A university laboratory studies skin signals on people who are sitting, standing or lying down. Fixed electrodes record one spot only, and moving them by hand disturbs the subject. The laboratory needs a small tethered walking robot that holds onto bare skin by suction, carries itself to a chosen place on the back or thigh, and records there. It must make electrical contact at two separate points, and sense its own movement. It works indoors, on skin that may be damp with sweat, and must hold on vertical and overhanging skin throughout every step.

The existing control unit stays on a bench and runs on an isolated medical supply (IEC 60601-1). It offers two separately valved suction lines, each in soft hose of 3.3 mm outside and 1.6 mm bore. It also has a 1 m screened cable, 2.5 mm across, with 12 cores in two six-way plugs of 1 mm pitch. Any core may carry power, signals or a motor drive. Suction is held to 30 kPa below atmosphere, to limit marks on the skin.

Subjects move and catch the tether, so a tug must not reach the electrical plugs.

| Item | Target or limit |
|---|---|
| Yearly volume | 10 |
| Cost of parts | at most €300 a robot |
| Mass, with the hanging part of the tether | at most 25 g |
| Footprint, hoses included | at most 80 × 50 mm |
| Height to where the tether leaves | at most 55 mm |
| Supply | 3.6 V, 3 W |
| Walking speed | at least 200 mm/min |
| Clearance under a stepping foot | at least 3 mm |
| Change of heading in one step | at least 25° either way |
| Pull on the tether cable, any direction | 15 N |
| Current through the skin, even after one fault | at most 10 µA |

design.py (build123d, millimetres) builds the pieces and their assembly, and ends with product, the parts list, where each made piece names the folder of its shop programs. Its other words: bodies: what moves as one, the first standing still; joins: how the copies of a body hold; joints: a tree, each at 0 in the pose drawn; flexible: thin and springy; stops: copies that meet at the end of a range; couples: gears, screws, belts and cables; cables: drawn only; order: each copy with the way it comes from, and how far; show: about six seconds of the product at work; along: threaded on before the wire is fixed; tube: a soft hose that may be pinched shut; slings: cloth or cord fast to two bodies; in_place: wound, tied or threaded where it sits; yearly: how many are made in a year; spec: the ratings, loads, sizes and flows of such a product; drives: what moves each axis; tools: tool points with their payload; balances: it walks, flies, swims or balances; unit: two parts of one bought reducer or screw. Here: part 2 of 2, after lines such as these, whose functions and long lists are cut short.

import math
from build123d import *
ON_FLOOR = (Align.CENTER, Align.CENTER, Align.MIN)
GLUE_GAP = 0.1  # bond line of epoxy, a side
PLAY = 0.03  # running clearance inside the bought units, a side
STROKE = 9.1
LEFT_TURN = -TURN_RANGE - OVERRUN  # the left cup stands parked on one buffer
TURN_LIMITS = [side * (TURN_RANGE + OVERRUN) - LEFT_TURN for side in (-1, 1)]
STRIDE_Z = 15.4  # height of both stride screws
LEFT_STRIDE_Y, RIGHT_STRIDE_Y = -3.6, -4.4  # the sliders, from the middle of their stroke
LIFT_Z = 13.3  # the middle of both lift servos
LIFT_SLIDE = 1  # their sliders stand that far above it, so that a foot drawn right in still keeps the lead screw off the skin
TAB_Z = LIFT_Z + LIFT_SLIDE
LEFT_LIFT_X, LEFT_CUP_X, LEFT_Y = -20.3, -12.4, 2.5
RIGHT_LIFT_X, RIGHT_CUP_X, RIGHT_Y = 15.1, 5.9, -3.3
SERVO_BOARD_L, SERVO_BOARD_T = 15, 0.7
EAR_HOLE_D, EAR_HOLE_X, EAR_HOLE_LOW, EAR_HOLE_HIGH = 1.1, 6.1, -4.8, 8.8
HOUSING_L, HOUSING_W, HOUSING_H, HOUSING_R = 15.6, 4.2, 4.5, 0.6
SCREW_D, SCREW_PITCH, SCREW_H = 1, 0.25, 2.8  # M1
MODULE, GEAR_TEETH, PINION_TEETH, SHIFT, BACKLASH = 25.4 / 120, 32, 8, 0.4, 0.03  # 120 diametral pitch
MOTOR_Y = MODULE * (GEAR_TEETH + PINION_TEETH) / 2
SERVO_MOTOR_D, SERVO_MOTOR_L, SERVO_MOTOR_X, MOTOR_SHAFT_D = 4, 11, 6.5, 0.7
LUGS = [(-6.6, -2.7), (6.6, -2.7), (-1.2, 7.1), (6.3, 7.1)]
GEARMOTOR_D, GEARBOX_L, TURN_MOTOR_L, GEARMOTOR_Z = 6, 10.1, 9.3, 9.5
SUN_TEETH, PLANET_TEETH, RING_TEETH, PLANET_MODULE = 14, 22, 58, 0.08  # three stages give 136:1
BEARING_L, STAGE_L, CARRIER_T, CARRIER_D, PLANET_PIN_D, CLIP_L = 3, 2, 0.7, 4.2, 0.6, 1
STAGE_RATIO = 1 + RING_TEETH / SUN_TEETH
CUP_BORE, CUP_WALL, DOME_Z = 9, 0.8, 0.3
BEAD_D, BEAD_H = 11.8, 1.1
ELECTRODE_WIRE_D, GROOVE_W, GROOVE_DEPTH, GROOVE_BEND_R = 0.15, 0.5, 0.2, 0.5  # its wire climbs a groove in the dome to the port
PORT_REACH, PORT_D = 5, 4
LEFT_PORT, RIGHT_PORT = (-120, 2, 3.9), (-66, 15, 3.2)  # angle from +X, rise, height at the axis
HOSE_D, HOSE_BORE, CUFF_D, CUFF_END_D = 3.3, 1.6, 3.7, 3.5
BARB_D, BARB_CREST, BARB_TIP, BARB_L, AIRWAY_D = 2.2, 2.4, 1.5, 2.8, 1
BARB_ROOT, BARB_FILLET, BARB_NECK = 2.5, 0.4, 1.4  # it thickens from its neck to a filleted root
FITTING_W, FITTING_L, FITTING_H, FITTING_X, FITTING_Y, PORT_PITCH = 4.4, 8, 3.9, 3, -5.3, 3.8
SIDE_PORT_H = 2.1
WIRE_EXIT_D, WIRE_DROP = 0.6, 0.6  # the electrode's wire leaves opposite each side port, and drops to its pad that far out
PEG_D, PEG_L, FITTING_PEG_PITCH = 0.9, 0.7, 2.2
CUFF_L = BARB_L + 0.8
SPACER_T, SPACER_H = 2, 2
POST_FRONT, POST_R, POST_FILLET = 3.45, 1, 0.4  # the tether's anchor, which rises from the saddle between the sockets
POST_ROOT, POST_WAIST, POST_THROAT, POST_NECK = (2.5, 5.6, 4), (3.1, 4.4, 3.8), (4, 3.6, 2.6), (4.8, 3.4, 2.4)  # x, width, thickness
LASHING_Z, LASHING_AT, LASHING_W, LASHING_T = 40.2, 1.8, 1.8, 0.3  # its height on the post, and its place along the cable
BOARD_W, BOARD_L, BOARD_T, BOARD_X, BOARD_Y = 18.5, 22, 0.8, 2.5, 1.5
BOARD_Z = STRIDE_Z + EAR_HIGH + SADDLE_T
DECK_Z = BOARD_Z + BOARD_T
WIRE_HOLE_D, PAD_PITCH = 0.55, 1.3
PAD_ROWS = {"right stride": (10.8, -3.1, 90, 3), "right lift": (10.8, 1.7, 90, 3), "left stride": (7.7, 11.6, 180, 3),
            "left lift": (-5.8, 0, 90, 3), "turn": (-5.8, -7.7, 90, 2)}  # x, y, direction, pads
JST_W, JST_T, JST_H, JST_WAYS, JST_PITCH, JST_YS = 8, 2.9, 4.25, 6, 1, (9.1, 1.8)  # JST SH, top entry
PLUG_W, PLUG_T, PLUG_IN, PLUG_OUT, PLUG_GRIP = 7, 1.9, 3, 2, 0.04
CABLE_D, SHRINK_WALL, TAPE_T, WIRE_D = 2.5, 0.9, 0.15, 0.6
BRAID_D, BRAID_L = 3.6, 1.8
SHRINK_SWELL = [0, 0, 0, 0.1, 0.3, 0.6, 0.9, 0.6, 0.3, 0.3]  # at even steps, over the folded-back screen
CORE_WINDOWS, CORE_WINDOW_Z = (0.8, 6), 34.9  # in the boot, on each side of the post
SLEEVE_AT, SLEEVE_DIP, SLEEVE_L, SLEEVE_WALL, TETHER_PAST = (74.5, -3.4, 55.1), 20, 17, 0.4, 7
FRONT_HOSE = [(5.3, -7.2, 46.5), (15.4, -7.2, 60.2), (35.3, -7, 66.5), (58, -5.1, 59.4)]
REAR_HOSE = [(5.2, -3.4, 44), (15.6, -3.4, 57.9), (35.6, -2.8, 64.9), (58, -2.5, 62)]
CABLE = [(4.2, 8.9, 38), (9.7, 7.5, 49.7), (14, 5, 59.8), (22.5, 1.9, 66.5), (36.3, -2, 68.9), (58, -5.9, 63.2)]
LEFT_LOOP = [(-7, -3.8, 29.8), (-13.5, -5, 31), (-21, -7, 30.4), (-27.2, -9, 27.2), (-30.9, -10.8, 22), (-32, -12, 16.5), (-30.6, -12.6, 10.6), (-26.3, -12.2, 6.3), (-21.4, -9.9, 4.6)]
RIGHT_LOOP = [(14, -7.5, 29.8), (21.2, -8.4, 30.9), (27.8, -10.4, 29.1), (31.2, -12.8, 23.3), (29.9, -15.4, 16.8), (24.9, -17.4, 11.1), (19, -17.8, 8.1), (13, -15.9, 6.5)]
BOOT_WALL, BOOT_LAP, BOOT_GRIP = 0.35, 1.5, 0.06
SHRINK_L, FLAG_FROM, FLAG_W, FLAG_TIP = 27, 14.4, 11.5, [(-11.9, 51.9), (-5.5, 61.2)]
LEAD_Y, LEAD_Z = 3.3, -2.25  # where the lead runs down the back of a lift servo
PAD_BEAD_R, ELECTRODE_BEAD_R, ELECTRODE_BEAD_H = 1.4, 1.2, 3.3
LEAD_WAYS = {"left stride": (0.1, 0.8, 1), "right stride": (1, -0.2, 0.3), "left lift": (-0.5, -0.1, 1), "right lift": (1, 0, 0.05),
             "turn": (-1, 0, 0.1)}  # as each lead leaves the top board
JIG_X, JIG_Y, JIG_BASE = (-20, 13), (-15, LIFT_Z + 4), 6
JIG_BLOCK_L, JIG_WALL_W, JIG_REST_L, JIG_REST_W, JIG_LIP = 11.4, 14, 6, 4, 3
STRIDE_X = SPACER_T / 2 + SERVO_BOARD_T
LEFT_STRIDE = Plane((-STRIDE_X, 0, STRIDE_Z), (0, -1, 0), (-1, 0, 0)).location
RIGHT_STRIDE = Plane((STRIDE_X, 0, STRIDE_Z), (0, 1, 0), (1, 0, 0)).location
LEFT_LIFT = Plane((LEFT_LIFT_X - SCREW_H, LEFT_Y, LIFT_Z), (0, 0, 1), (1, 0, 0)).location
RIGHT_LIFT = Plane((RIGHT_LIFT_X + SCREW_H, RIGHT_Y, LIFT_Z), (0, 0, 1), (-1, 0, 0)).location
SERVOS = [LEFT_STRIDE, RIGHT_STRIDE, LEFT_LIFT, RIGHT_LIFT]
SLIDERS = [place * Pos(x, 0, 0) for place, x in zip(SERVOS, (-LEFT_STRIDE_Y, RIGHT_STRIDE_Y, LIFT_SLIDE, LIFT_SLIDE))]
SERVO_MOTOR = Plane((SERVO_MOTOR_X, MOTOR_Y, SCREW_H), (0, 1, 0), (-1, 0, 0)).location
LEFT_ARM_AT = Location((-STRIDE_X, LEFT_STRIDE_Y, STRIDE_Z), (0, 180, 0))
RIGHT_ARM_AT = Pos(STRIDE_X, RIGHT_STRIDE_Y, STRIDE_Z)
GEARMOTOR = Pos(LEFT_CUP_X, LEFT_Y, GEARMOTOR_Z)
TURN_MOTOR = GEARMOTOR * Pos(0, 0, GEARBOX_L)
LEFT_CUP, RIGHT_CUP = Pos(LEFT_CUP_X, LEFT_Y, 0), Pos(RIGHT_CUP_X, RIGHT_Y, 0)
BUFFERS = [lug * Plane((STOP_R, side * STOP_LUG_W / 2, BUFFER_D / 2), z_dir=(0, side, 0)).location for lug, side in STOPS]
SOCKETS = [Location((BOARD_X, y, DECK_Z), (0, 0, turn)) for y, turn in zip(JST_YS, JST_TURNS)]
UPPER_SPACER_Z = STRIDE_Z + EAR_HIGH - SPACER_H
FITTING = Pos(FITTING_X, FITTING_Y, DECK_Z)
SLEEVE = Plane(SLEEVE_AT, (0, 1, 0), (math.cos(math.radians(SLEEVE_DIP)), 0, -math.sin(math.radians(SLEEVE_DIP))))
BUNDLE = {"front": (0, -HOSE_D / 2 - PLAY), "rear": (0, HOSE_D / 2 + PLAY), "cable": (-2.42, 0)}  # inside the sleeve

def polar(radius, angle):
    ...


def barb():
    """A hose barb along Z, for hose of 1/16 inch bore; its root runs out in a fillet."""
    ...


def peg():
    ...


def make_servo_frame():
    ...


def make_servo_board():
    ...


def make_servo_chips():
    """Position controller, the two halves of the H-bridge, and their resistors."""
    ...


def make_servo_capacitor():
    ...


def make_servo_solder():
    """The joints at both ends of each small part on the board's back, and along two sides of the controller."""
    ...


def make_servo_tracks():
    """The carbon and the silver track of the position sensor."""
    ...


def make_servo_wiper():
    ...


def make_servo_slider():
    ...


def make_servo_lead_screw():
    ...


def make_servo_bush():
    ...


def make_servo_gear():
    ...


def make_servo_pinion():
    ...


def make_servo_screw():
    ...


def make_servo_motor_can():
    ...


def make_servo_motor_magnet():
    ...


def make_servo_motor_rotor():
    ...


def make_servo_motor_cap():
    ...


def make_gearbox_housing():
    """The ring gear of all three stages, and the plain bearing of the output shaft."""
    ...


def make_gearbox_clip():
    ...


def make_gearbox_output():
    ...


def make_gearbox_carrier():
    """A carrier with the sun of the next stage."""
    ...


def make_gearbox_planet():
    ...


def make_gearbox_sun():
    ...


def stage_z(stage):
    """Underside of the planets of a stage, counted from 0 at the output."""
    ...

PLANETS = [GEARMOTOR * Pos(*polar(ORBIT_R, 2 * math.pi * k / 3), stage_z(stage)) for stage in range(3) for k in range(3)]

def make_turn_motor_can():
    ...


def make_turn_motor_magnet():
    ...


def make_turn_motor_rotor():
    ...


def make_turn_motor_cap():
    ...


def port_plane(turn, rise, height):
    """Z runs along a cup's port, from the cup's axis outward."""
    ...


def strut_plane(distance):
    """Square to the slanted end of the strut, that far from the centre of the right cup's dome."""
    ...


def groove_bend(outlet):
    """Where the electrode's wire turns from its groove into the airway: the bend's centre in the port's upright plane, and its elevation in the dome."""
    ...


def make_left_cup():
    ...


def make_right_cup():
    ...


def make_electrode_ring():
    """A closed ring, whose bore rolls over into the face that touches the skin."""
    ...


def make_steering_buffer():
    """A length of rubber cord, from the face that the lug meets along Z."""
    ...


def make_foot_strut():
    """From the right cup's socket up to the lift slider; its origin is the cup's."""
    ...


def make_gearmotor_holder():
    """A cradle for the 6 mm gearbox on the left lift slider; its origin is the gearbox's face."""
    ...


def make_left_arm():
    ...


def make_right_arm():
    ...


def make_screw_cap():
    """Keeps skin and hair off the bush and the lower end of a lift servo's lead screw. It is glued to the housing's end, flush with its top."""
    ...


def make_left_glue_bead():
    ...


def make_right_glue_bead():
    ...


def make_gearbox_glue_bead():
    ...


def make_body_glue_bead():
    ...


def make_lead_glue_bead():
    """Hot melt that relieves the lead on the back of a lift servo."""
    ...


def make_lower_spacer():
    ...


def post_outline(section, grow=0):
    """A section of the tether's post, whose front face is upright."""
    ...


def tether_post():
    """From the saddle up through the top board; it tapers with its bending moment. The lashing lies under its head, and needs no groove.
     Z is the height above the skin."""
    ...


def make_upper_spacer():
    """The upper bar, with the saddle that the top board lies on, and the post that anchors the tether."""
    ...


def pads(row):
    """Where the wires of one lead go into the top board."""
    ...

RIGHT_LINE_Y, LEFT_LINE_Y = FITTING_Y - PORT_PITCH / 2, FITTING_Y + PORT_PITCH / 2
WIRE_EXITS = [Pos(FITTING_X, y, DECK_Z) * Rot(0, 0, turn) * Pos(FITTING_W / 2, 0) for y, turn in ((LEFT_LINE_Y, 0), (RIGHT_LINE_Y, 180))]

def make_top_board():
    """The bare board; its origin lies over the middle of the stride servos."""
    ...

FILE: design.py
def make_hose_fitting():
    """Two separate elbows in one block: the front one feeds the right cup, the rear one the left.
    Each side port runs on as a fine hole through the far wall, so that its electrode's wire is threaded straight through."""
    tail, pin = barb(), peg()
    lines = [(-PORT_PITCH / 2, 1), (PORT_PITCH / 2, -1)]
    with BuildPart() as fitting:
        Box(FITTING_W, FITTING_L, FITTING_H, align=ON_FLOOR)
        fillet(fitting.edges().filter_by(Axis.Z), 0.2)
        with Locations(-Plane.XY), GridLocations(FITTING_PEG_PITCH, 0, 2, 1):
            add(pin)
        for y, side in lines:
            top, flank = Plane.XY.shift_origin((0, y, 0)).offset(FITTING_H), Plane((side * FITTING_W / 2, y, SIDE_PORT_H), z_dir=(side, 0, 0))
            with Locations(top, flank):
                add(tail)
            with Locations(top.offset(BARB_L)):
                Hole(AIRWAY_D / 2, BARB_L + FITTING_H - SIDE_PORT_H + AIRWAY_D / 2 + 0.2)
            with Locations(flank.offset(BARB_L)):
                Hole(AIRWAY_D / 2 - 0.01, BARB_L + FITTING_W / 2)
            with Locations(-flank.offset(-FITTING_W / 2)):
                Cone(AIRWAY_D / 2 - 0.02, WIRE_EXIT_D / 2, AIRWAY_D, align=ON_FLOOR, mode=Mode.SUBTRACT)
                Cylinder(WIRE_EXIT_D / 2, FITTING_W / 2, align=ON_FLOOR, mode=Mode.SUBTRACT)
    return fitting.part


def make_tether_socket():
    """JST BM06B-SRSS."""
    with BuildPart() as socket:
        Box(JST_W, JST_T, JST_H, align=ON_FLOOR)
        with Locations((0, 0, JST_H - PLUG_IN)):
            Box(PLUG_W + 2 * PLAY, PLUG_T - PLUG_GRIP, PLUG_IN, align=ON_FLOOR, mode=Mode.SUBTRACT)
            with Locations((0, PLUG_T / 2, 0)), GridLocations(PLUG_W - 1.2, 0, 2, 1):  # keyways
                Box(0.6, 0.5, PLUG_IN, align=ON_FLOOR, mode=Mode.SUBTRACT)
        with Locations((0, JST_T / 4, JST_H / 3)), GridLocations(JST_W, 0, 2, 1):  # slots over the two hold-down tabs
            Box(0.4, 0.7, JST_H, align=ON_FLOOR, mode=Mode.SUBTRACT)
        with Locations((0, -JST_T / 2, 0)), GridLocations(JST_PITCH, 0, JST_WAYS, 1):  # solder tails
            Box(0.25, 1.4, 0.2, align=ON_FLOOR)
    return socket.part


def make_tether_plug():
    """JST SHR-06V."""
    with BuildPart() as plug:
        Box(PLUG_W, PLUG_T, PLUG_IN + PLUG_OUT, align=ON_FLOOR)
        chamfer(plug.edges().group_by(Axis.Z)[0], 0.2)
        with Locations((0, PLUG_T / 2, 0.3)), GridLocations(PLUG_W - 1.2, 0, 2, 1):  # keys
            Box(0.5, 0.4, PLUG_IN, align=ON_FLOOR)
        with Locations((0, 0, PLUG_IN + PLUG_OUT)), GridLocations(JST_PITCH, 0, JST_WAYS, 1):
            Hole(0.3, 1)
    return plug.part


# ---------------------------------------------------------------- hoses and tether

def tether_path(points, start_way, line):
    """Through the points, then straight through the sleeve."""
    enter, leave = (SLEEVE.from_local_coords((*BUNDLE[line], z)) for z in (-1, SLEEVE_L + TETHER_PAST))
    return Wire([Edge.make_spline([Vector(p) for p in points] + [enter], [Vector(start_way), SLEEVE.z_dir]), Edge.make_line(enter, leave)])


def loop_path(side, line_y, points, port):
    """From the fitting's barb round to a cup's."""
    start = Vector(FITTING_X + side * (FITTING_W / 2 + CUFF_L), line_y, DECK_Z + SIDE_PORT_H)
    return Edge.make_spline([start, *map(Vector, points), port.offset(PORT_REACH + CUFF_L).origin], [Vector(side, 0, 0), -port.z_dir])


HOSE_TOP = DECK_Z + FITTING_H + CUFF_L
FRONT_PATH = tether_path([(FITTING_X, RIGHT_LINE_Y, HOSE_TOP)] + FRONT_HOSE, (0, 0, 1), "front")
REAR_PATH = tether_path([(FITTING_X, LEFT_LINE_Y, HOSE_TOP)] + REAR_HOSE, (0, 0, 1), "rear")
CABLE_PATH = tether_path(CABLE, (0.35, -0.05, 1), "cable")
LEFT_PATH = loop_path(-1, LEFT_LINE_Y, LEFT_LOOP, Plane(LEFT_CUP * port_plane(*LEFT_PORT).location))
RIGHT_PATH = loop_path(1, RIGHT_LINE_Y, RIGHT_LOOP, Plane(RIGHT_CUP * port_plane(*RIGHT_PORT).location))


def stretch(path, start, length):
    """That length of a path's curved part."""
    curve = path.edges()[0]
    return curve.trim(start / curve.length, (start + length) / curve.length)


def tube(path, outer, bore, swell=(0,)):
    """Two skins and their end faces. swell: what is added to the outer diameter, at even steps along the path."""
    ends = [Plane(path @ t, z_dir=path % t) for t in (0, 1)]
    outside, inside = (Shell.sweep(Wire.make_circle(d / 2, ends[0]), path) for d in (outer, bore))
    if any(swell):
        places = [k / (len(swell) - 1) for k in range(len(swell))]
        planes = [Plane(path @ t, Vector(0, 1, 0).cross(path % t), path % t) for t in places]
        outside = Shell.make_loft([Wire.make_circle((outer + more) / 2, plane) for more, plane in zip(swell, planes)])
    rings = [Face(Wire.make_circle((outer + more) / 2, end), [Wire.make_circle(bore / 2, end)]) for more, end in zip((swell[0], swell[-1]), ends)]
    return Solid(Shell([*outside.faces(), *inside.faces(), *rings])).fix()


def hose(path, both_ends=False):
    """A hose, with its ends as the barbs have stretched them."""
    run = tube(path, HOSE_D, HOSE_BORE)
    ends = [Plane(path @ 0, z_dir=path % 0)] + [Plane(path @ 1, z_dir=-(path % 1))] * both_ends
    with BuildPart() as cuff:
        with BuildSketch(Plane.XZ.shift_origin((0, 0, -CUFF_L))):
            with BuildLine():
                swell = Spline((CUFF_END_D / 2, 0), (CUFF_D / 2, BARB_L - 0.6), (HOSE_D / 2, CUFF_L), tangents=[(0, 1)] * 3)
                Polyline(swell @ 1, (HOSE_BORE / 2, CUFF_L), (BARB_D / 2 - 0.1, BARB_L), (BARB_D / 2 - 0.05, BARB_NECK),
                         (BARB_ROOT / 2 - 0.05, BARB_FILLET / 2), (BARB_ROOT / 2 + BARB_FILLET / 2, 0), swell @ 0)
            make_face()
        revolve(axis=Axis.Z)
    with BuildPart() as part:
        add(run)
        with Locations(ends):
            add(cuff.part)
    return part.part


def make_right_tether_hose():
    return hose(FRONT_PATH)


def make_left_tether_hose():
    return hose(REAR_PATH)


def make_left_hose_loop():
    return hose(LEFT_PATH, both_ends=True)


def make_right_hose_loop():
    return hose(RIGHT_PATH, both_ends=True)


def make_tether_cable():
    with BuildPart() as cable:
        with BuildSketch(Plane(CABLE_PATH @ 0, z_dir=CABLE_PATH % 0)):
            Circle(CABLE_D / 2)
        sweep(path=CABLE_PATH)
    return cable.part


def make_cable_shrink():
    return tube(stretch(CABLE_PATH, 0, SHRINK_L), CABLE_D + 2 * SHRINK_WALL, CABLE_D, SHRINK_SWELL)


def make_screen_braid():
    """The end of the cable's screen, pushed back to where the heat-shrink stops."""
    return tube(stretch(CABLE_PATH, SHRINK_L, BRAID_L), BRAID_D, CABLE_D)


def make_plug_boot():
    """Heat-shrink from the rear plug up to the cable, with two windows for the cores of the front plug."""
    top = DECK_Z + JST_H + PLUG_OUT
    mouth = Plane(CABLE_PATH @ 0, Vector(0, 1, 0).cross(CABLE_PATH % 0), CABLE_PATH % 0)
    with BuildPart() as boot:
        for wall, past, mode in ((BOOT_WALL, 0, Mode.ADD), (-BOOT_GRIP, 0.1, Mode.SUBTRACT)):
            for z in (top - BOOT_LAP - past, top + 0.1):
                with BuildSketch(Plane.XY.offset(z)), Locations((BOARD_X, JST_YS[0])):
                    RectangleRounded(PLUG_W + 2 * wall, PLUG_T + 2 * wall, 0.2 + wall)
            for z in (-0.3, BOOT_LAP + past):
                with BuildSketch(mouth.offset(z)):
                    d = CABLE_D + 2 * (SHRINK_WALL + wall)
                    RectangleRounded(d, d, d / 2 - 0.05)
            loft(ruled=True, mode=mode)
        with Locations([(x, JST_YS[0] - 1.6, CORE_WINDOW_Z + 0.3) for x in CORE_WINDOWS]):
            Box(0.8, 2.8, 2, mode=Mode.SUBTRACT)
    return boot.part


def make_cable_lashing():
    """Twine in figures of eight, round the post's neck and the cable's shrink. It grips the cable, and the boot's rim
    just below can't slip through it, so that the post takes a pull on the tether."""
    post, run = tether_post(), stretch(CABLE_PATH, LASHING_AT, LASHING_W)
    square, radius = Plane(run @ 0.5, z_dir=run % 0.5), CABLE_D / 2 + SHRINK_WALL
    neck = post_outline(POST_NECK).face().center()
    with BuildPart() as lashing:
        with BuildSketch(Plane.XY.offset(LASHING_Z)):
            add(post_outline(POST_NECK, LASHING_T))
            SlotCenterPoint((neck + Vector(square.origin.X, square.origin.Y)) / 2, neck, LASHING_W)
        extrude(amount=LASHING_W)
        with Locations(square):
            Cylinder(radius + LASHING_T, LASHING_W)
            Cylinder(radius - BOOT_GRIP / 2, 3 * LASHING_W, mode=Mode.SUBTRACT)
        add(post, mode=Mode.SUBTRACT)
    return lashing.part


def make_tether_sleeve():
    """Heat-shrink, drawn in round both hoses and the cable."""
    with BuildPart() as sleeve:
        with BuildSketch(SLEEVE):
            for wall, mode in ((SLEEVE_WALL, Mode.ADD), (0, Mode.SUBTRACT)):
                with BuildLine():
                    r = HOSE_D / 2 + wall
                    top = CenterArc(BUNDLE["rear"], r, 0, 137)
                    nose = CenterArc(BUNDLE["cable"], CABLE_D / 2 + wall, 137, 86)
                    bottom = CenterArc(BUNDLE["front"], r, 223, 137)
                    for a, b in ((top, nose), (nose, bottom), (bottom, top)):
                        Line(a @ 1, b @ 0)
                make_face(mode=mode)
        extrude(amount=SLEEVE_L)
    return sleeve.part


def make_tape_flag():
    """Label tape, wrapped round the left line and stuck to itself."""
    wrap = stretch(REAR_PATH, FLAG_FROM - CUFF_L, FLAG_W)
    band = tube(wrap, HOSE_D + 2 * TAPE_T, HOSE_D)
    seam = [wrap @ t + Vector(0, -1, 0).cross(wrap % t) * (HOSE_D + TAPE_T) / 2 for t in (0.02, 0.25, 0.5, 0.75, 0.98)]
    with BuildPart() as flag:
        with BuildSketch(Plane.XZ.offset(-LEFT_LINE_Y)):
            with BuildLine():
                root = Spline(*[(p.X, p.Z) for p in seam])
                Polyline(root @ 1, *FLAG_TIP[::-1], root @ 0)
            make_face()
        extrude(amount=TAPE_T, both=True)
        add(band)
    return flag.part


# ---------------------------------------------------------------- glue jig

def jig_islands():
    """What stands on the jig's plate: (x from, x to), (y from, y to), height."""
    can, rest = LEFT_LIFT_X - SCREW_H - STRIDE_X - LEFT_CUP_X - GEARMOTOR_D / 2, (JIG_Y[0], JIG_Y[0] + JIG_REST_L)
    return {"block": ((-STRIDE_X - HOUSING_H + GLUE_GAP, -STRIDE_X), (-JIG_BLOCK_L / 2, JIG_BLOCK_L / 2), STRIDE_Z - HOUSING_W / 2),
            "wall": ((JIG_X[0], JIG_X[0] + JIG_WALL_W), (LIFT_Z, JIG_Y[1]), STRIDE_Z + BEAD_D / 2),
            "rest": ((can - JIG_LIP, can + JIG_REST_W), rest, STRIDE_Z - GEARMOTOR_D / 2),
            "lip": ((can - JIG_LIP, can), rest, STRIDE_Z + 1)}


def glue_jig():
    """Holds all nine leg joints square while they cure. It is acetal, which epoxy doesn't wet, milled in one set-up, and touches no print but
    the cups' rims. A servo lies with its housing's plain side on the block, between its lugs and with its board against the block's flank.
    Each foot: its lift servo lies there, the cup's rim is flat on the wall, and the gearmotor's can is in the corner of rest and lip.
    Then the arms: the left stride servo lies there with the body on it, and both rims are flat on the plate."""
    with BuildPart() as jig:
        for (x0, x1), (y0, y1), height in [(JIG_X, JIG_Y, 0), *jig_islands().values()]:
            with Locations((x0, y0, -JIG_BASE)):
                Box(x1 - x0, y1 - y0, JIG_BASE + height, align=Align.MIN)
    return jig.part


# ---------------------------------------------------------------- wires

TWIST_R, TWIST_PITCH, FAN_L = 0.37, 8, 7
CORE_D, MOTOR_WIRE_D, TURN_WIRE_D = 0.4, 0.5, 0.7
LEAD_COLOURS = ("#6b3226 plastic", "#d42a20 plastic", "#ee7a22 plastic")  # ground, supply, pulse
SERVO_PAD_X, SERVO_PAD_Y, SERVO_PAD_PITCH, LEAD_BEND_R = -5.3, 3.8, 0.9, 1.8


def through(stops):
    return [[body, [round(v, 2) for v in Vector(point)], [round(v, 3) for v in Vector(way).normalized()]] for body, point, way in stops]


def on(body, place, point, way):
    """A stop that is given in a piece's own coordinates."""
    plane = Plane(place)
    return body, plane.from_local_coords(point), plane.from_local_coords(way) - plane.origin


def twisted_lead(row, points, servo, arrive, leg="body", free=(0, 0)):
    """Three wires from a row of the top board's pads to a servo's. free: the stretch, in mm along the lead, that flexes as the leg moves."""
    starts = [Vector(*pad, DECK_Z + WIRE_D / 2) for pad in pads(row)]
    ends = [on(leg, servo, (SERVO_PAD_X, SERVO_PAD_Y + k * SERVO_PAD_PITCH, WIRE_D / 2), arrive) for k in (-1, 0, 1)]
    path = Edge.make_spline([starts[1], *map(Vector, points), ends[1][1]], [Vector(LEAD_WAYS[row]).normalized(), ends[1][2].normalized()], scale=False)
    length, every = path.length, 6
    steps = every * round(4 * length / TWIST_PITCH)
    side, wires = (starts[0] - starts[1]), [[], [], []]
    for i in range(steps + 1):
        run, centre, along = length * i / steps, path @ (i / steps), path % (i / steps)
        side = (side - along * side.dot(along)).normalized()
        first, last = ((1 + math.cos(math.pi * min(gone / FAN_L, 1))) / 2 for gone in (run, length - run))  # the wires fan out to their pads
        twisted = run - min(max(run - free[0], 0), free[1] - free[0])
        for k, wire in enumerate(wires):
            x, y = polar(TWIST_R * (1 - first - last), 2 * math.pi * (twisted / TWIST_PITCH + k / 3))
            wire.append(centre + side * x + along.cross(side) * y + (starts[k] - starts[1]) * first + (ends[k][1] - ends[1][1]) * last)
    return [[("body" if length * i / steps <= free[0] else leg, wire[i], wire[min(i + 1, steps)] - wire[max(i - 1, 0)])
             for i in range(0, steps + 1, every) if not free[0] < length * i / steps < free[1]] for wire in wires]


def lift_lead(row, arch, servo, leg, free):
    """Over an arch that takes up the stride, down the back of the servo's board, and close round its edge to the pads, clear of the skin."""
    x, z = -SERVO_BOARD_L / 2 + 0.9, LEAD_Z + LEAD_BEND_R
    down = [(along, LEAD_Y, LEAD_Z) for along in (3.5, 0, -4)]
    for k in range(5):
        up, out = polar(LEAD_BEND_R, k * math.pi / 4)
        down.append((x - out, LEAD_Y + (SERVO_PAD_Y - LEAD_Y) * k / 4, z - up))
    return twisted_lead(row, arch + [Plane(servo).from_local_coords(p) for p in down], servo, (0.7, 0, -1), leg, free)


def motor_wire(body, servo, side):
    """From a servo motor's brush to its board."""
    back, z = SERVO_MOTOR_X - SERVO_MOTOR_L, SCREW_H + 0.7 * side
    return [on(body, servo, (back, MOTOR_Y, z), (-1, 0, 0)), on(body, servo, (back - 2.9, MOTOR_Y + 1.9, z - 0.8), (0, 1, -0.4)),
            on(body, servo, (back - 0.8, 8.3, z - 1.2), (1, 0, -0.3)), on(body, servo, (back + 1.2 + 0.5 * side, 8.3, 0.25), (0.7, 0, -1))]


def turn_wire(k):
    """From the top board round the left lead, and down onto the gearmotor."""
    y, top = pads("turn")[k][1], TURN_MOTOR_L
    return [("body", (*pads("turn")[k], DECK_Z + TURN_WIRE_D / 2), LEAD_WAYS["turn"]), ("body", (-13.5, y + 0.4, 27.3 + k), (-1, 0.05, 0)),
            ("left leg", (-26.2 - 0.6 * k, -1.5, 28.4 + 0.8 * k), (0, 1, 0.3)),
            on("left ankle", TURN_MOTOR, (2 * k - 5, 0.6, top + 3), (1, 0, -0.1)), on("left ankle", TURN_MOTOR, (2 * k - 1, 0, top), (0.2, 0, -1))]


def pad_bead(row, wire_d):
    """Hot melt over the solder joints of a lead that flexes at every step."""
    x, y, _, count = PAD_ROWS[row]
    with BuildPart() as glue:
        with BuildSketch(Plane.XY.offset(DECK_Z)), Locations((x, y)):
            Ellipse(PAD_BEAD_R, (count + 1.5) * PAD_PITCH / 2)
            split(bisect_by=Plane.YZ.offset(x))
        revolve(axis=Axis((x, y, DECK_Z), (0, 1, 0)))
        split(bisect_by=Plane.XY.offset(DECK_Z))
        with Locations([Plane((*pad, DECK_Z + wire_d / 2), z_dir=LEAD_WAYS[row]).offset(-wire_d / 2) for pad in pads(row)]):
            Cylinder(wire_d / 2 + GLUE_GAP, 2 * PAD_BEAD_R, align=ON_FLOOR, mode=Mode.SUBTRACT)
    return glue.part


def make_left_pad_glue_bead():
    return pad_bead("left lift", WIRE_D)


def make_right_pad_glue_bead():
    return pad_bead("right lift", WIRE_D)


def make_turn_pad_glue_bead():
    return pad_bead("turn", TURN_WIRE_D)


def make_electrode_pad_glue_bead():
    """Hot melt on the fitting's wall, which lies at x = 0: it seals the hole of an electrode's wire, and covers the wire down to its pad."""
    with BuildPart() as glue:
        with BuildSketch(Plane.XZ):
            Ellipse(ELECTRODE_BEAD_R, ELECTRODE_BEAD_H)
            Rectangle(ELECTRODE_BEAD_R, ELECTRODE_BEAD_H, align=Align.MIN, mode=Mode.INTERSECT)
        revolve(axis=Axis.Z)
        split(bisect_by=Plane.YZ)
        with BuildLine():
            FilletPolyline((WIRE_DROP, 0, 0), (WIRE_DROP, 0, SIDE_PORT_H), (-GLUE_GAP, 0, SIDE_PORT_H), radius=WIRE_DROP)
        with BuildSketch(), Locations((WIRE_DROP, 0)):
            Circle(ELECTRODE_WIRE_D)
        sweep(mode=Mode.SUBTRACT)
    return glue.part

def electrode_wire(wall, path, foot, cup, outlet):
    """Seven strands of 316 stainless, 0.025 each, in PFA. From its pad through the fitting, down the bore of the hose loop, and in at the port
    to the back of the ring. It is fast only at its ends, and floats on the hose's neutral axis, which neither stride nor turn stretches."""
    (turn, rise, _), (bend, elevation), port = outlet, groove_bend(outlet), cup * port_plane(*outlet).location
    upright = cup * Plane.XZ.rotated((0, 0, turn)).location

    def round_about(centre, radius, angle):
        out = Vector(polar(1, math.radians(angle)))
        return on(foot, upright, centre + out * abs(radius), Vector(-out.Y, out.X) * radius)

    return [on("body", wall, (WIRE_DROP, 0, 0), (0, 0, 1)), on("body", wall, (WIRE_DROP, 0, SIDE_PORT_H - WIRE_DROP), (0, 0, 1)),
            on("body", wall, (0, 0, SIDE_PORT_H), (-1, 0, 0)),
            *[("body" if t < 0.5 else foot, path @ t, path % t) for t in (0, 0.15, 0.35, 0.65, 0.85, 1)],
            on(foot, port, (0, 0, PORT_REACH + 1), (0, 0, -1)),
            *[round_about(bend, GROOVE_BEND_R, angle) for angle in (rise + 90, (rise + elevation) / 2 + 135, elevation + 180)],
            *[round_about(Vector(0, DOME_Z), -(CUP_BORE + GROOVE_DEPTH) / 2, angle) for angle in (elevation / 2, 3)]]


def core(row, k):
    """From the end of the tether cable into a plug; those of the front plug pass the post, three on each side."""
    x, top = k - (JST_WAYS - 1) / 2, DECK_Z + JST_H + PLUG_OUT
    start = ("body", CABLE_PATH @ 0 + Vector(0.36 * x, 0.3 - 0.6 * row, -0.13 * x), -(CABLE_PATH % 0))
    lane, z = CORE_WINDOWS[x > 0], CORE_WINDOW_Z + (1.5 - abs(x)) * (CORE_D + 0.05)
    window = [("body", (lane, JST_YS[0] - 1.5, z + 0.3), (0, -1, -0.3)), ("body", (lane, POST_FRONT + 0.6, z), (0, -1, 0))] * row
    return [start, *window, ("body", (BOARD_X + x * JST_PITCH, JST_YS[row], top), (0, 0, -1))]


ELECTRODE_WIRES = [electrode_wire(WIRE_EXITS[0], LEFT_PATH, "left foot", LEFT_CUP, LEFT_PORT),
                   electrode_wire(WIRE_EXITS[1], RIGHT_PATH, "right foot", RIGHT_CUP, RIGHT_PORT)]
LEADS = [twisted_lead("left stride", [(8.2, 14, 29.9), (10.2, 16.6, 28.2), (8.8, 17, 24), (4.4, 15.2, 21.2), (-0.4, 12.6, 20), (-2.7, 9, 19.4)], LEFT_STRIDE, (1, 0, -0.3)),
         twisted_lead("right stride", [(13.3, -4.2, 26.6), (13.2, -6.2, 24.4), (10.8, -8.6, 22.4), (8, -10.6, 20.2), (5, -10.8, 19.2), (2.8, -8.4, 19.2)], RIGHT_STRIDE, (1, 0, -0.2)),
         lift_lead("left lift", [(-8.2, -1.1, 30), (-12, -2, 31.8), (-17.5, -2, 32.2), (-22.4, -1.6, 29.6), (-24.4, -1.1, 24.5)], LEFT_LIFT, "left leg", (14, 23)),
         lift_lead("right lift", [(15.5, 2, 27.4), (21, 2.2, 29.5), (24.9, 1.4, 27), (22.7, 0.5, 21.8)], RIGHT_LIFT, "right leg", (6.5, 17))]


if __name__ == "__main__":
    frame, servo_board, chips, capacitor = make_servo_frame(), make_servo_board(), make_servo_chips(), make_servo_capacitor()
    tracks, wiper, slider, lead_screw = make_servo_tracks(), make_servo_wiper(), make_servo_slider(), make_servo_lead_screw()
    bush, gear, pinion, screw = make_servo_bush(), make_servo_gear(), make_servo_pinion(), make_servo_screw()
    can, magnet, rotor, cap = make_servo_motor_can(), make_servo_motor_magnet(), make_servo_motor_rotor(), make_servo_motor_cap()
    sun_carrier, planet, ring, lead_bead = make_gearbox_carrier(), make_gearbox_planet(), make_electrode_ring(), make_lead_glue_bead()
    socket, plug, body_bead = make_tether_socket(), make_tether_plug(), make_body_glue_bead()
    pad_glue, buffer, solder = make_electrode_pad_glue_bead(), make_steering_buffer(), make_servo_solder()
    screw_cap = make_screw_cap()
    assembly = Compound(children=[
        Pos(0, 0, STRIDE_Z + EAR_HOLE_LOW - SPACER_H / 2) * make_lower_spacer(),  # Lower spacer-1
        Pos(0, 0, UPPER_SPACER_Z) * make_upper_spacer(),  # Upper spacer-1
        Pos(0, 0, BOARD_Z) * make_top_board(),  # Top board-1
        FITTING * make_hose_fitting(),  # Hose fitting-1
        *[place * socket for place in SOCKETS],  # Tether socket
        *[place * Pos(0, 0, JST_H - PLUG_IN) * plug for place in SOCKETS],  # Tether plug
        LEFT_ARM_AT * make_left_arm(),  # Left arm-1
        RIGHT_ARM_AT * make_right_arm(),  # Right arm-1
        Pos() * make_left_glue_bead(),  # Left glue bead-1
        Pos() * make_right_glue_bead(),  # Right glue bead-1
        *[Rot(0, 0, turn) * body_bead for turn in (0, 180)],  # Body glue bead
        *[place * lead_bead for place in SERVOS[2:]],  # Lead glue bead
        Pos() * make_left_pad_glue_bead(),  # Left pad glue bead-1
        Pos() * make_right_pad_glue_bead(),  # Right pad glue bead-1
        Pos() * make_turn_pad_glue_bead(),  # Turn pad glue bead-1
        *[place * pad_glue for place in WIRE_EXITS],  # Electrode pad glue bead
        Pos() * make_gearbox_glue_bead(),  # Gearbox glue bead-1
        GEARMOTOR * make_gearmotor_holder(),  # Gearmotor holder-1
        *[GEARMOTOR * place * buffer for place in BUFFERS],  # Steering buffer
        RIGHT_CUP * make_foot_strut(),  # Foot strut-1
        *[place * screw_cap for place in SERVOS[2:]],  # Screw cap
        LEFT_CUP * make_left_cup(),  # Left cup-1
        RIGHT_CUP * make_right_cup(),  # Right cup-1
        *[place * ring for place in (LEFT_CUP, RIGHT_CUP)],  # Electrode ring
        *[place * frame for place in SERVOS],  # Servo frame
        *[place * servo_board for place in SERVOS],  # Servo board
        *[place * chips for place in SERVOS],  # Servo chips
        *[place * capacitor for place in SERVOS],  # Servo capacitor
        *[place * solder for place in SERVOS],  # Servo solder
        *[place * tracks for place in SERVOS],  # Servo tracks
        *[place * Pos(x, y, -SERVO_BOARD_T) * screw for place in SERVOS for x, y in LUGS],  # Servo screw
        *[place * SERVO_MOTOR * can for place in SERVOS],  # Servo motor can
        *[place * SERVO_MOTOR * magnet for place in SERVOS],  # Servo motor magnet
        *[place * SERVO_MOTOR * cap for place in SERVOS],  # Servo motor cap
        *[place * SERVO_MOTOR * rotor for place in SERVOS],  # Servo motor rotor
        *[place * pinion for place in SERVOS],  # Servo pinion
        *[place * gear for place in SERVOS],  # Servo gear
        *[place * lead_screw for place in SERVOS],  # Servo lead screw
        *[place * bush for place in SERVOS],  # Servo bush
        *[place * slider for place in SLIDERS],  # Servo slider
        *[place * wiper for place in SLIDERS],  # Servo wiper
        GEARMOTOR * make_gearbox_housing(),  # Gearbox housing-1
        GEARMOTOR * make_gearbox_clip(),  # Gearbox clip-1
        GEARMOTOR * make_gearbox_output(),  # Gearbox output-1
        GEARMOTOR * Pos(0, 0, BEARING_L + STAGE_L) * sun_carrier,  # Gearbox second carrier-1
        GEARMOTOR * Pos(0, 0, BEARING_L + 2 * STAGE_L) * sun_carrier,  # Gearbox first carrier-1
        *[place * planet for place in PLANETS],  # Gearbox planet
        GEARMOTOR * Pos(0, 0, stage_z(2)) * make_gearbox_sun(),  # Gearbox sun-1
        TURN_MOTOR * make_turn_motor_can(),  # Turn motor can-1
        TURN_MOTOR * make_turn_motor_magnet(),  # Turn motor magnet-1
        TURN_MOTOR * make_turn_motor_cap(),  # Turn motor cap-1
        TURN_MOTOR * make_turn_motor_rotor(),  # Turn motor rotor-1
        Pos() * make_right_tether_hose(),  # Right tether hose-1
        Pos() * make_left_tether_hose(),  # Left tether hose-1
        Pos() * make_left_hose_loop(),  # Left hose loop-1
        Pos() * make_right_hose_loop(),  # Right hose loop-1
        Pos() * make_plug_boot(),  # Plug boot-1
        Pos() * make_tether_cable(),  # Tether cable-1
        Pos() * make_screen_braid(),  # Screen braid-1
        Pos() * make_cable_shrink(),  # Cable shrink-1
        Pos() * make_cable_lashing(),  # Cable lashing-1
        Pos() * make_tether_sleeve(),  # Tether sleeve-1
        Pos() * make_tape_flag(),  # Tape flag-1
    ])

SERVO = "linear servo 1.8 g with lead screw, stroke 9.1, 100 gf, 3.2 to 4.2 V, 0.15 A"
TURN_DRIVE = "planetary gear motor 6 x 19, 136:1, 3 to 6 V, winding 15 Ohm"
TETHER_CABLE = "screened cable 12 x 0.05 mm2, 2.5 across, 1 m long"
SERVO_PARTS = {  # material, finish, grams
    "Servo frame": ("PA6", "#e4e2dc plastic", 0.26), "Servo board": ("FR4", "#2f8a55 plastic", 0.326), "Servo chips": ("epoxy", "black plastic", 0.04),
    "Servo capacitor": ("tantalum", "#d9a334 plastic", 0.03), "Servo tracks": ("carbon", "dark grey plastic", 0.003), "Servo screw": ("steel", "steel", 0.012),
    "Servo motor can": ("steel", "nickel", 0.32), "Servo motor magnet": ("NdFeB", "nickel", 0.23), "Servo motor cap": ("PA6", "white plastic", 0.02),
    "Servo motor rotor": ("copper", "copper", 0.27), "Servo pinion": ("acetal (POM)", "white plastic", 0.005), "Servo gear": ("acetal (POM)", "white plastic", 0.045),
    "Servo lead screw": ("steel", "steel", 0.12), "Servo bush": ("brass", "blackened steel", 0.03), "Servo slider": ("PA6", "#e4e2dc plastic", 0.05),
    "Servo wiper": ("phosphor bronze", "copper", 0.003), "Servo solder": ("tin", "nickel", 0.006)}
GEARMOTOR_PARTS = {
    "Gearbox housing": ("LCP", "black plastic", 0.17), "Gearbox clip": ("LCP", "black plastic", 0.035), "Gearbox output": ("PA6", "light grey plastic", 0.03),
    "Gearbox first carrier": ("LCP", "#d8d2b8 plastic", 0.015), "Gearbox second carrier": ("LCP", "#d8d2b8 plastic", 0.015),
    "Gearbox planet": ("LCP", "white plastic", 0.003), "Gearbox sun": ("LCP", "white plastic", 0.001),
    "Turn motor can": ("steel", "nickel", 0.3), "Turn motor magnet": ("NdFeB", "nickel", 0.45), "Turn motor cap": ("PA6", "#8a2a35 plastic", 0.02),
    "Turn motor rotor": ("copper", "copper", 0.19)}
BLACK, GREY = "#26262a plastic", "#6a6c72 plastic"
PRINTS = {"Left cup": BLACK, "Right cup": BLACK, "Left arm": BLACK, "Right arm": BLACK, "Hose fitting": BLACK,
          "Gearmotor holder": GREY, "Foot strut": GREY, "Lower spacer": GREY, "Screw cap": GREY}
AXES = ["left stride", "right stride", "left lift", "right lift"]  # servos 1 to 4
FIXED_ON = ["body", "body", "left leg", "right leg"]
STAGE_JOINTS, STAGE_BODIES = ["turn", "second stage", "first stage"], ["left foot", "second carrier", "first carrier"]
CARRIERS = ["Gearbox output-1", "Gearbox second carrier-1", "Gearbox first carrier-1"]
TURN_AXIS = {"at": [LEFT_CUP_X, LEFT_Y, GEARMOTOR_Z], "axis": [0, 0, 1]}


def servo_copies(n, *parts):
    """The copies of those parts in servo n; of all parts, if none is named."""
    return [copy for part in (["Servo " + p for p in parts] or SERVO_PARTS)
            for copy in ([f"{part}-{4 * n - k}" for k in range(4)] if part == "Servo screw" else [f"{part}-{n}"])]


def servo_case(n):
    return servo_copies(n, "frame", "board", "chips", "capacitor", "solder", "tracks", "screw", "motor can", "motor magnet", "motor cap")


def servo_axis(servo, y):
    _, at, axis = on("", servo, (0, y, SCREW_H), (1, 0, 0))
    return {"at": list(at), "axis": list(axis)}


def pose(left, right, left_up, right_up, turn=0):
    """Joint values for strides and turn from the middle of their ranges, and for the height of each cup; forward is -Y."""
    return {"left stride": left - LEFT_STRIDE_Y, "right stride": right - RIGHT_STRIDE_Y, "left lift": left_up, "right lift": right_up, "turn": turn - LEFT_TURN}


HALF = STROKE / 2
UP = HALF - LIFT_SLIDE
SUPPLY_VOLTS = 3.6  # at the master board
SERVO_NEWTONS = 0.98  # 100 gf
CUP_NEWTONS = round(0.03 * math.pi * CUP_BORE ** 2 / 4, 1)  # what a cup holds at -30 kPa
GEARMOTOR_CASE = ["Gearbox housing-1", "Gearbox clip-1", "Turn motor can-1", "Turn motor magnet-1", "Turn motor cap-1"]
PAD_BEADS = [f"{name} pad glue bead-1" for name in ("Left", "Right", "Turn")]
WIRE_SEALS, BUFFER_COPIES = ([f"{name}-{n}" for n in (1, 2)] for name in ("Electrode pad glue bead", "Steering buffer"))
PLANET_COPIES = [f"Gearbox planet-{k + 1}" for k in range(9)]

product = {
    "name": "A wearable robot that walks on two suction cups",
    "yearly": 10,  # a laboratory's prototype
    "balances": True,  # it walks, and is held upright by suction
    "pieces": {
        **{name: {"folder": name.lower().replace(" ", "_"), "material": "resin", "finish": finish} for name, finish in PRINTS.items()},
        "Upper spacer": {"folder": "upper_spacer", "material": "PA12", "finish": "#45464a plastic"},  # tough, as it anchors the tether
        "Electrode ring": {"folder": "electrode_ring", "material": "stainless steel 316", "finish": "stainless steel"},
        "Top board": {"folder": "top_board", "material": "FR4", "finish": "black plastic"},
        **{name: {"bought": SERVO, "material": material, "finish": finish, "grams": grams} for name, (material, finish, grams) in SERVO_PARTS.items()},
        **{name: {"bought": TURN_DRIVE, "material": material, "finish": finish, "grams": grams} for name, (material, finish, grams) in GEARMOTOR_PARTS.items()},
        "Tether socket": {"bought": "JST BM06B-SRSS socket, 6 ways, 1 mm pitch, 1 A", "material": "PA6", "finish": "#e8dfc0 plastic", "grams": 0.12},
        "Tether plug": {"bought": "JST SHR-06V plug, 6 ways, 1 mm pitch, 1 A", "material": "PBT", "finish": "black plastic", "grams": 0.1},
        **{f"{side} {kind}": {"bought": "vacuum hose 3.3 x 1.6, black", "material": "rubber", "finish": "#2c2c2f rubber", "tube": HOSE_D}
           for side in ("Left", "Right") for kind in ("tether hose", "hose loop")},
        "Tether cable": {"bought": TETHER_CABLE, "material": "TPE", "finish": "#8c8c90 plastic", "grams": 1.6},
        "Screen braid": {"bought": TETHER_CABLE, "material": "copper", "finish": "nickel", "grams": 0.03},  # tinned
        "Cable shrink": {"bought": "heat-shrink tube 6 / 2, lined with adhesive", "material": "TPE", "finish": "#2c2c2f rubber"},
        "Plug boot": {"bought": "heat-shrink tube 6.4 / 3.2", "material": "TPE", "finish": "#2c2c2f rubber"},
        "Tether sleeve": {"bought": "heat-shrink tube 9.5 / 4.8", "material": "TPE", "finish": "#2c2c2f rubber"},
        "Cable lashing": {"bought": "waxed polyester lacing twine 0.3 mm", "material": "fabric", "finish": "black plastic"},
        "Steering buffer": {"bought": "O-ring cord 1.5 mm, NBR 70 Shore A", "material": "rubber NBR", "finish": "black rubber"},
        "Tape flag": {"bought": "label tape 12 mm, black", "material": "PET", "finish": "black plastic", "flexible": True},
        **{f"{name} glue bead": {"bought": "hot-melt resin from a 7 mm glue stick", "material": "resin", "finish": "clear"}
           for name in ("Left", "Right", "Lead", "Body", "Gearbox", "Left pad", "Right pad", "Turn pad")},
        "Electrode pad glue bead": {"bought": "hot-melt resin from a 7 mm glue stick, black", "material": "resin", "finish": BLACK}},
    "bodies": {
        "body": ["Upper spacer-1", "Lower spacer-1", "Top board-1", "Hose fitting-1", *servo_case(1), *servo_case(2)],
        "left leg": ["Left arm-1", "Screw cap-1", "Left glue bead-1", "Lead glue bead-1", *servo_copies(1, "slider", "wiper"), *servo_case(3)],
        "right leg": ["Right arm-1", "Screw cap-2", "Right glue bead-1", "Lead glue bead-2", *servo_copies(2, "slider", "wiper"), *servo_case(4)],
        "left ankle": ["Gearmotor holder-1", "Gearbox glue bead-1", *BUFFER_COPIES, *GEARMOTOR_CASE, *servo_copies(3, "slider", "wiper")],
        "left foot": ["Left cup-1", "Electrode ring-1", "Gearbox output-1"],
        "right foot": ["Right cup-1", "Electrode ring-2", "Foot strut-1", *servo_copies(4, "slider", "wiper")],
        **{f"{axis} screw": servo_copies(n, "lead screw", "gear", "bush") for n, axis in enumerate(AXES, 1)},
        **{f"{axis} rotor": servo_copies(n, "motor rotor", "pinion") for n, axis in enumerate(AXES, 1)},
        "second carrier": ["Gearbox second carrier-1"], "first carrier": ["Gearbox first carrier-1"], "turn rotor": ["Turn motor rotor-1", "Gearbox sun-1"],
        **{f"planet {k + 1}": [copy] for k, copy in enumerate(PLANET_COPIES)}},
    "joins": [
        *[[spacer_copy, f"Servo board-{n}", "glue"] for spacer_copy in ("Lower spacer-1", "Upper spacer-1") for n in (1, 2)],
        ["Top board-1", "Upper spacer-1", "glue"], ["Hose fitting-1", "Top board-1", "glue"],
        *[[f"Body glue bead-{n}", copy, "glue"] for n in (1, 2) for copy in ("Top board-1", "Servo board-1", "Servo board-2")],
        *[[f"Tether socket-{n}", "Top board-1", "solder"] for n in (1, 2)],
        *[[f"Tether plug-{n}", f"Tether socket-{n}", "press"] for n in (1, 2)],  # a friction lock, which a hand unplugs
        ["Left arm-1", "Servo slider-1", "glue"], ["Left arm-1", "Servo board-3", "glue"], ["Left glue bead-1", "Left arm-1", "glue"], ["Left glue bead-1", "Servo board-3", "glue"],
        ["Right arm-1", "Servo slider-2", "glue"], ["Right arm-1", "Servo board-4", "glue"], ["Right glue bead-1", "Right arm-1", "glue"], ["Right glue bead-1", "Servo board-4", "glue"],
        ["Lead glue bead-1", "Servo board-3", "glue"], ["Lead glue bead-2", "Servo board-4", "glue"], *[[copy, "Top board-1", "glue"] for copy in PAD_BEADS + WIRE_SEALS],
        ["Gearmotor holder-1", "Servo slider-3", "glue"], ["Gearmotor holder-1", "Gearbox housing-1", "glue"], ["Left cup-1", "Gearbox output-1", "glue"],
        ["Gearbox glue bead-1", "Gearmotor holder-1", "glue"], ["Gearbox glue bead-1", "Gearbox housing-1", "glue"],
        ["Foot strut-1", "Servo slider-4", "glue"], ["Foot strut-1", "Right cup-1", "glue"],
        ["Screw cap-1", "Servo frame-3", "glue"], ["Screw cap-2", "Servo frame-4", "glue"],
        ["Electrode ring-1", "Left cup-1", "glue"], ["Electrode ring-2", "Right cup-1", "glue"],
        *[[copy, "Hose fitting-1", "glue"] for copy in WIRE_SEALS], *[[copy, "Gearmotor holder-1", "glue"] for copy in BUFFER_COPIES],
        ["Cable lashing-1", "Upper spacer-1", "tie"], ["Cable lashing-1", "Cable shrink-1", "tie"],
        ["Left tether hose-1", "Hose fitting-1", "press"], ["Right tether hose-1", "Hose fitting-1", "press"], ["Tape flag-1", "Left tether hose-1", "glue"],
        ["Left hose loop-1", "Hose fitting-1", "press"], ["Right hose loop-1", "Hose fitting-1", "press"],
        # Heat-shrink is slid on loose and shrunk, and the sleeve grips both hoses too
        ["Cable shrink-1", "Tether cable-1", "press"], ["Plug boot-1", "Tether plug-1", "press"], ["Plug boot-1", "Cable shrink-1", "press"],
        ["Tether sleeve-1", "Tether cable-1", "press"]],
    "joints": [
        {"name": "left stride", "type": "slide", "on": "body", "moves": "left leg", "at": [-STRIDE_X - SCREW_H, LEFT_STRIDE_Y, STRIDE_Z], "axis": [0, 1, 0],
         "range": [-HALF - LEFT_STRIDE_Y, HALF - LEFT_STRIDE_Y]},
        {"name": "left lift", "type": "slide", "on": "left leg", "moves": "left ankle", "at": [LEFT_LIFT_X, LEFT_Y, TAB_Z], "axis": [0, 0, 1], "range": [UP - STROKE, UP]},
        {"name": "turn", "type": "hinge", "on": "left ankle", "moves": "left foot", **TURN_AXIS, "range": TURN_LIMITS},
        {"name": "right stride", "type": "slide", "on": "body", "moves": "right leg", "at": [STRIDE_X + SCREW_H, RIGHT_STRIDE_Y, STRIDE_Z], "axis": [0, 1, 0],
         "range": [-HALF - RIGHT_STRIDE_Y, HALF - RIGHT_STRIDE_Y]},
        {"name": "right lift", "type": "slide", "on": "right leg", "moves": "right foot", "at": [RIGHT_LIFT_X, RIGHT_Y, TAB_Z], "axis": [0, 0, 1], "range": [UP - STROKE, UP]},
        *[{"name": f"{axis} {part}", "type": "hinge", "on": body, "moves": f"{axis} {part}", **servo_axis(servo, y)}
          for axis, body, servo in zip(AXES, FIXED_ON, SERVOS) for part, y in (("screw", 0), ("rotor", MOTOR_Y))],
        *[{"name": name, "type": "hinge", "on": "left ankle", "moves": body, **TURN_AXIS}
          for name, body in (("second stage", "second carrier"), ("first stage", "first carrier"), ("turn rotor", "turn rotor"))],
        *[{"name": f"planet {k + 1}", "type": "hinge", "on": STAGE_BODIES[k // 3], "moves": f"planet {k + 1}", "at": list(place.position), "axis": [0, 0, 1]}
          for k, place in enumerate(PLANETS)]],
    "stops": [
        *[{"joint": axis, "at": end - middle, "between": [f"Servo slider-{n}", f"Servo frame-{n}"]}
          for n, (axis, middle) in enumerate(zip(AXES, (LEFT_STRIDE_Y, RIGHT_STRIDE_Y, LIFT_SLIDE, LIFT_SLIDE)), 1) for end in (-HALF, HALF)],
        *[{"joint": "turn", "at": end, "between": ["Left cup-1", copy]} for end, copy in zip(TURN_LIMITS, BUFFER_COPIES)]],
    "couples": [
        *[{"follows": f"{axis} screw", "drive": axis, "ratio": way * 360 / SCREW_PITCH, "between": [f"Servo lead screw-{n}", f"Servo slider-{n}"], "unit": True}
          for n, (axis, way) in enumerate(zip(AXES, (1, -1, -1, -1)), 1)],
        *[{"follows": f"{axis} rotor", "drive": f"{axis} screw", "ratio": -GEAR_TEETH / PINION_TEETH, "between": [f"Servo pinion-{n}", f"Servo gear-{n}"]}
          for n, axis in enumerate(AXES, 1)],
        *[{"follows": follower, "drive": driver, "ratio": STAGE_RATIO, "between": [sun, driven], "unit": True}
          for follower, driver, sun, driven in zip(STAGE_JOINTS[1:] + ["turn rotor"], STAGE_JOINTS, CARRIERS[1:] + ["Gearbox sun-1"], CARRIERS)],
        *[{"follows": f"planet {k + 1}", "drive": STAGE_JOINTS[k // 3], "ratio": -RING_TEETH / PLANET_TEETH, "between": [copy, CARRIERS[k // 3]], "unit": True}
          for k, copy in enumerate(PLANET_COPIES)]],
    "slings": [["Left hose loop-1", "body", "left foot"], ["Right hose loop-1", "body", "right foot"]],
    "drives": [
        *[{"joint": axis, "by": [f"Servo frame-{n}", f"Servo slider-{n}"], "rated": SERVO_NEWTONS, "peak": SERVO_NEWTONS, "speed": 40} for n, axis in enumerate(AXES, 1)],
        {"joint": "turn", "by": ["Turn motor can-1", "Turn motor rotor-1"], "rated": 0.012, "peak": 0.02, "speed": 1500}],
    "tools": [{"on": "Left cup-1", "at": [LEFT_CUP_X, LEFT_Y, 0], "payload_kg": 0.02}, {"on": "Right cup-1", "at": [RIGHT_CUP_X, RIGHT_Y, 0], "payload_kg": 0.02}],
    # Supply: one rail of 1 A at most from the master board, whose switch is the stop. That board runs on a medical supply, behind a USB
    #   isolator (both IEC 60601-1, 2 MOPP), and grounds the tether's screen. Two cores go out and two back, 0.38 Ohm over 1 m with the
    #   plugs: the 3.6 V of the master board are 3.49 V on the robot with two servos running, and 3.37 V with all four stalled.
    #   J1: supply, ground, both left servo pulses and the I2C bus. J2: supply, ground, both right pulses and the gearmotor's two poles.
    #   Each servo (0.15 A) has its driver and position track on its own board, and a twisted lead from the top board. Their screws lock themselves.
    #   A standing foot is never drawn in past level, so that its screw cap stays 3.55 mm off the skin.
    #   The gearmotor's bridge is on the master board; it is reached through J2, two resistors that limit it to 0.14 A (20 N mm, of the 24 that
    #   its gearbox bears), and the black and the white wire. The bridge gives only single pulses, of 20 ms at most, and shorts the winding
    #   between them until the rotor stands: the longest, run straight into a buffer, peaks at 22 N mm. It has no encoder, and needs none:
    #   before a steering step the lifted cup is ticked onto the buffer behind it (pulses of 3 ms; 8 N mm at most) and is set down there.
    #   The step leads away from that buffer, under the gyroscope, and after 30 degrees the other is still 36 off. The cup is never placed blind.
    #   The buffers lie within the ankle, and load neither hose nor slider.
    # Sensor rail: 3.0 V and 6 mA from the top board's regulator U3, for the inertial sensor U1, the converter U2 and their bus.
    #   Each electrode reaches U2 by a wire inside its hose loop, through two resistors of 150 kOhm, and only numbers go up the tether.
    #   U2 drives the skin with a square wave of 87 nA at 10 Hz: half the difference of its two readings gives the conductance, free of the
    #   electrodes' offset. For heart and muscle signals the current is off. It is 6 uA if U2 fails. The servo pulses rest while it records.
    # Vacuum: -30 kPa for each cup from a pump, valve and pressure sensor on the master board; tether hose, fitting, hose loop, cup.
    "cables": [
        *[{"d": WIRE_D, "finish": colour, "through": through(wire)} for lead in LEADS for wire, colour in zip(lead, LEAD_COLOURS)],
        *[{"d": MOTOR_WIRE_D, "finish": colour, "through": through(motor_wire(body, servo, side))}
          for body, servo in zip(FIXED_ON, SERVOS) for side, colour in ((1, "#c02535 plastic"), (-1, "#1f5a8a plastic"))],
        *[{"d": TURN_WIRE_D, "finish": colour, "through": through(turn_wire(k))} for k, colour in enumerate(("white plastic", "black plastic"))],
        *[{"d": ELECTRODE_WIRE_D, "finish": "black plastic", "through": through(wire)} for wire in ELECTRODE_WIRES],
        *[{"d": CORE_D, "finish": "black plastic", "through": through(core(row, k))} for row in range(2) for k in range(JST_WAYS)]],
    # The rims are smoothed before the rings go in. Each ring, finished and with its wire spot-welded to its back, lies face down on release
    # film on glass, and is potted by pressing its cup down over it: it comes out flush, and nothing is lapped afterwards.
    # The leg joints are put together wet, with a thixotropic epoxy on abraded faces, and cure taped into glue_jig(): first each foot, with its
    # lift tab, then both arms, with their forks and stride tabs. A slit PTFE film lies between each socket and its servo, and is drawn out after.
    "order": [
        {"put": servo_copies(1)},
        {"put": ["Lower spacer-1", "Upper spacer-1"], "from": [1, 0, 0], "travel": 10},
        {"put": servo_copies(2), "from": [1, 0, 0], "travel": 10},
        {"group": "deck", "steps": [
            {"put": ["Top board-1"]},
            {"put": ["Tether socket-1", "Tether socket-2", "Hose fitting-1"], "from": [0, 0, 1], "travel": 5}]},
        {"put": ["@deck"], "path": [[0, 0, 8], [1.5, -0.2, 0], [0, 0, 12]]},  # down over the leaning post
        {"put": ["Body glue bead-1", "Body glue bead-2"], "in_place": "poured"},
        {"group": "left cup", "steps": [
            {"put": ["Left cup-1"]},
            {"put": ["Electrode ring-1"], "from": [0, 0, -1], "travel": 6}]},
        {"group": "left foot", "steps": [
            {"put": ["Gearmotor holder-1"]},
            {"put": BUFFER_COPIES, "from": [0, 0, -1], "travel": 4},
            {"put": [*GEARMOTOR_CASE, *CARRIERS, *PLANET_COPIES, "Gearbox sun-1", "Turn motor rotor-1"], "from": [0, 0, 1], "travel": 12},
            {"put": ["@left cup"], "from": [0, 0, -1], "travel": 5}]},
        {"group": "left leg", "steps": [
            {"put": servo_copies(3)},
            {"put": ["Screw cap-1"], "from": [0, 0, -1], "travel": 4},
            {"put": ["@left foot"], "from": [1, 0, 0], "travel": 6},
            {"put": ["Gearbox glue bead-1"], "in_place": "poured"},
            {"put": ["Left arm-1"], "from": [0, -1, 0], "travel": 12}]},
        {"put": ["@left leg"], "from": [-1, 0, 0], "travel": 10},
        {"group": "right foot", "steps": [
            {"put": ["Right cup-1"]},
            {"put": ["Electrode ring-2"], "from": [0, 0, -1], "travel": 6},
            {"put": ["Foot strut-1"], "from": list(strut_plane(0).z_dir), "travel": 6}]},
        {"group": "right leg", "steps": [
            {"put": servo_copies(4)},
            {"put": ["Screw cap-2"], "from": [0, 0, -1], "travel": 4},
            {"put": ["@right foot"], "from": [-1, 0, 0], "travel": 6},
            {"put": ["Right arm-1"], "from": [0, -1, 0], "travel": 12}]},
        {"put": ["@right leg"], "from": [1, 0, 0], "travel": 14},
        {"put": ["Left glue bead-1", "Right glue bead-1"], "in_place": "poured"},  # once the robot is out of the jig
        {"put": [*PAD_BEADS, "Lead glue bead-1", "Lead glue bead-2"], "in_place": "poured"},  # once the leads are soldered
        {"put": ["Tether plug-1", "Tether plug-2"], "from": [0, 0, 1], "travel": 6},
        {"put": ["Right tether hose-1"], "from": [0, 0, 1], "travel": 5},
        {"put": ["Left tether hose-1"], "from": [0, 0, 1], "travel": 5},
        {"put": ["Left hose loop-1", "Right hose loop-1"], "in_place": "threaded"},  # each is slid over its wire, bent, and pushed onto its two barbs
        {"put": WIRE_SEALS, "in_place": "poured"},  # once the wires are soldered, with 1 mm of slack
        {"put": ["Tape flag-1"], "in_place": "wound"},
        # The cable is made up beforehand with its shrink, boot and crimped plugs, plugged in, and bent to lie along the hoses
        {"put": ["Tether cable-1", "Screen braid-1"], "in_place": "threaded"},
        {"put": ["Cable shrink-1"], "along": "Tether cable-1"},
        {"put": ["Plug boot-1"], "in_place": "threaded"},
        {"put": ["Cable lashing-1"], "in_place": "tied"},
        {"put": ["Tether sleeve-1"], "from": list(SLEEVE.z_dir), "travel": 26}],
    "show": [
        {"move": pose(0, 0, 0, UP, LEFT_TURN), "seconds": 0.4}, {"move": pose(0, 0, 0, UP), "seconds": 0.5}, {"move": pose(0, 0, 0, 0), "seconds": 0.25},
        {"move": pose(0, 0, UP, 0), "seconds": 0.25}, {"move": pose(-HALF, HALF, UP, 0), "seconds": 0.4}, {"move": pose(-HALF, HALF, 0, 0), "seconds": 0.25},
        {"move": pose(-HALF, HALF, 0, UP), "seconds": 0.25}, {"move": pose(HALF, -HALF, 0, UP), "seconds": 0.7}, {"move": pose(HALF, -HALF, 0, 0), "seconds": 0.25},
        {"move": pose(HALF, -HALF, UP, 0), "seconds": 0.25}, {"move": pose(0, 0, UP, 0, -LEFT_TURN), "seconds": 0.6}, {"move": pose(0, 0, 0, 0, -LEFT_TURN), "seconds": 0.25},
        {"move": pose(0, 0, 0, UP, -LEFT_TURN), "seconds": 0.25}, {"move": pose(0, 0, 0, UP), "seconds": 0.5}, {"move": pose(0, 0, 0, 0), "seconds": 0.25},
        {"move": pose(0, 0, UP, 0), "seconds": 0.25}, {"move": pose(LEFT_STRIDE_Y, RIGHT_STRIDE_Y, UP, 0, LEFT_TURN), "seconds": 0.5},
        {"move": pose(LEFT_STRIDE_Y, RIGHT_STRIDE_Y, 0, 0, LEFT_TURN), "seconds": 0.25}],
    "spec": {
        "grams": 20, "volts": SUPPLY_VOLTS, "watts": 3,
        "flows": [{"of": "air", "bar": 0.3, "in": list((cup * Pos(0, 0, 1.5)).position), "out": list(path @ 0.99), "bore": 0.9}
                  for cup, path in ((LEFT_CUP, REAR_PATH), (RIGHT_CUP, FRONT_PATH))],
        "loads": [{"on": cup, "newtons": CUP_NEWTONS, "way": [0, 0, -1]} for cup in ("Left cup-1", "Right cup-1")]},
}
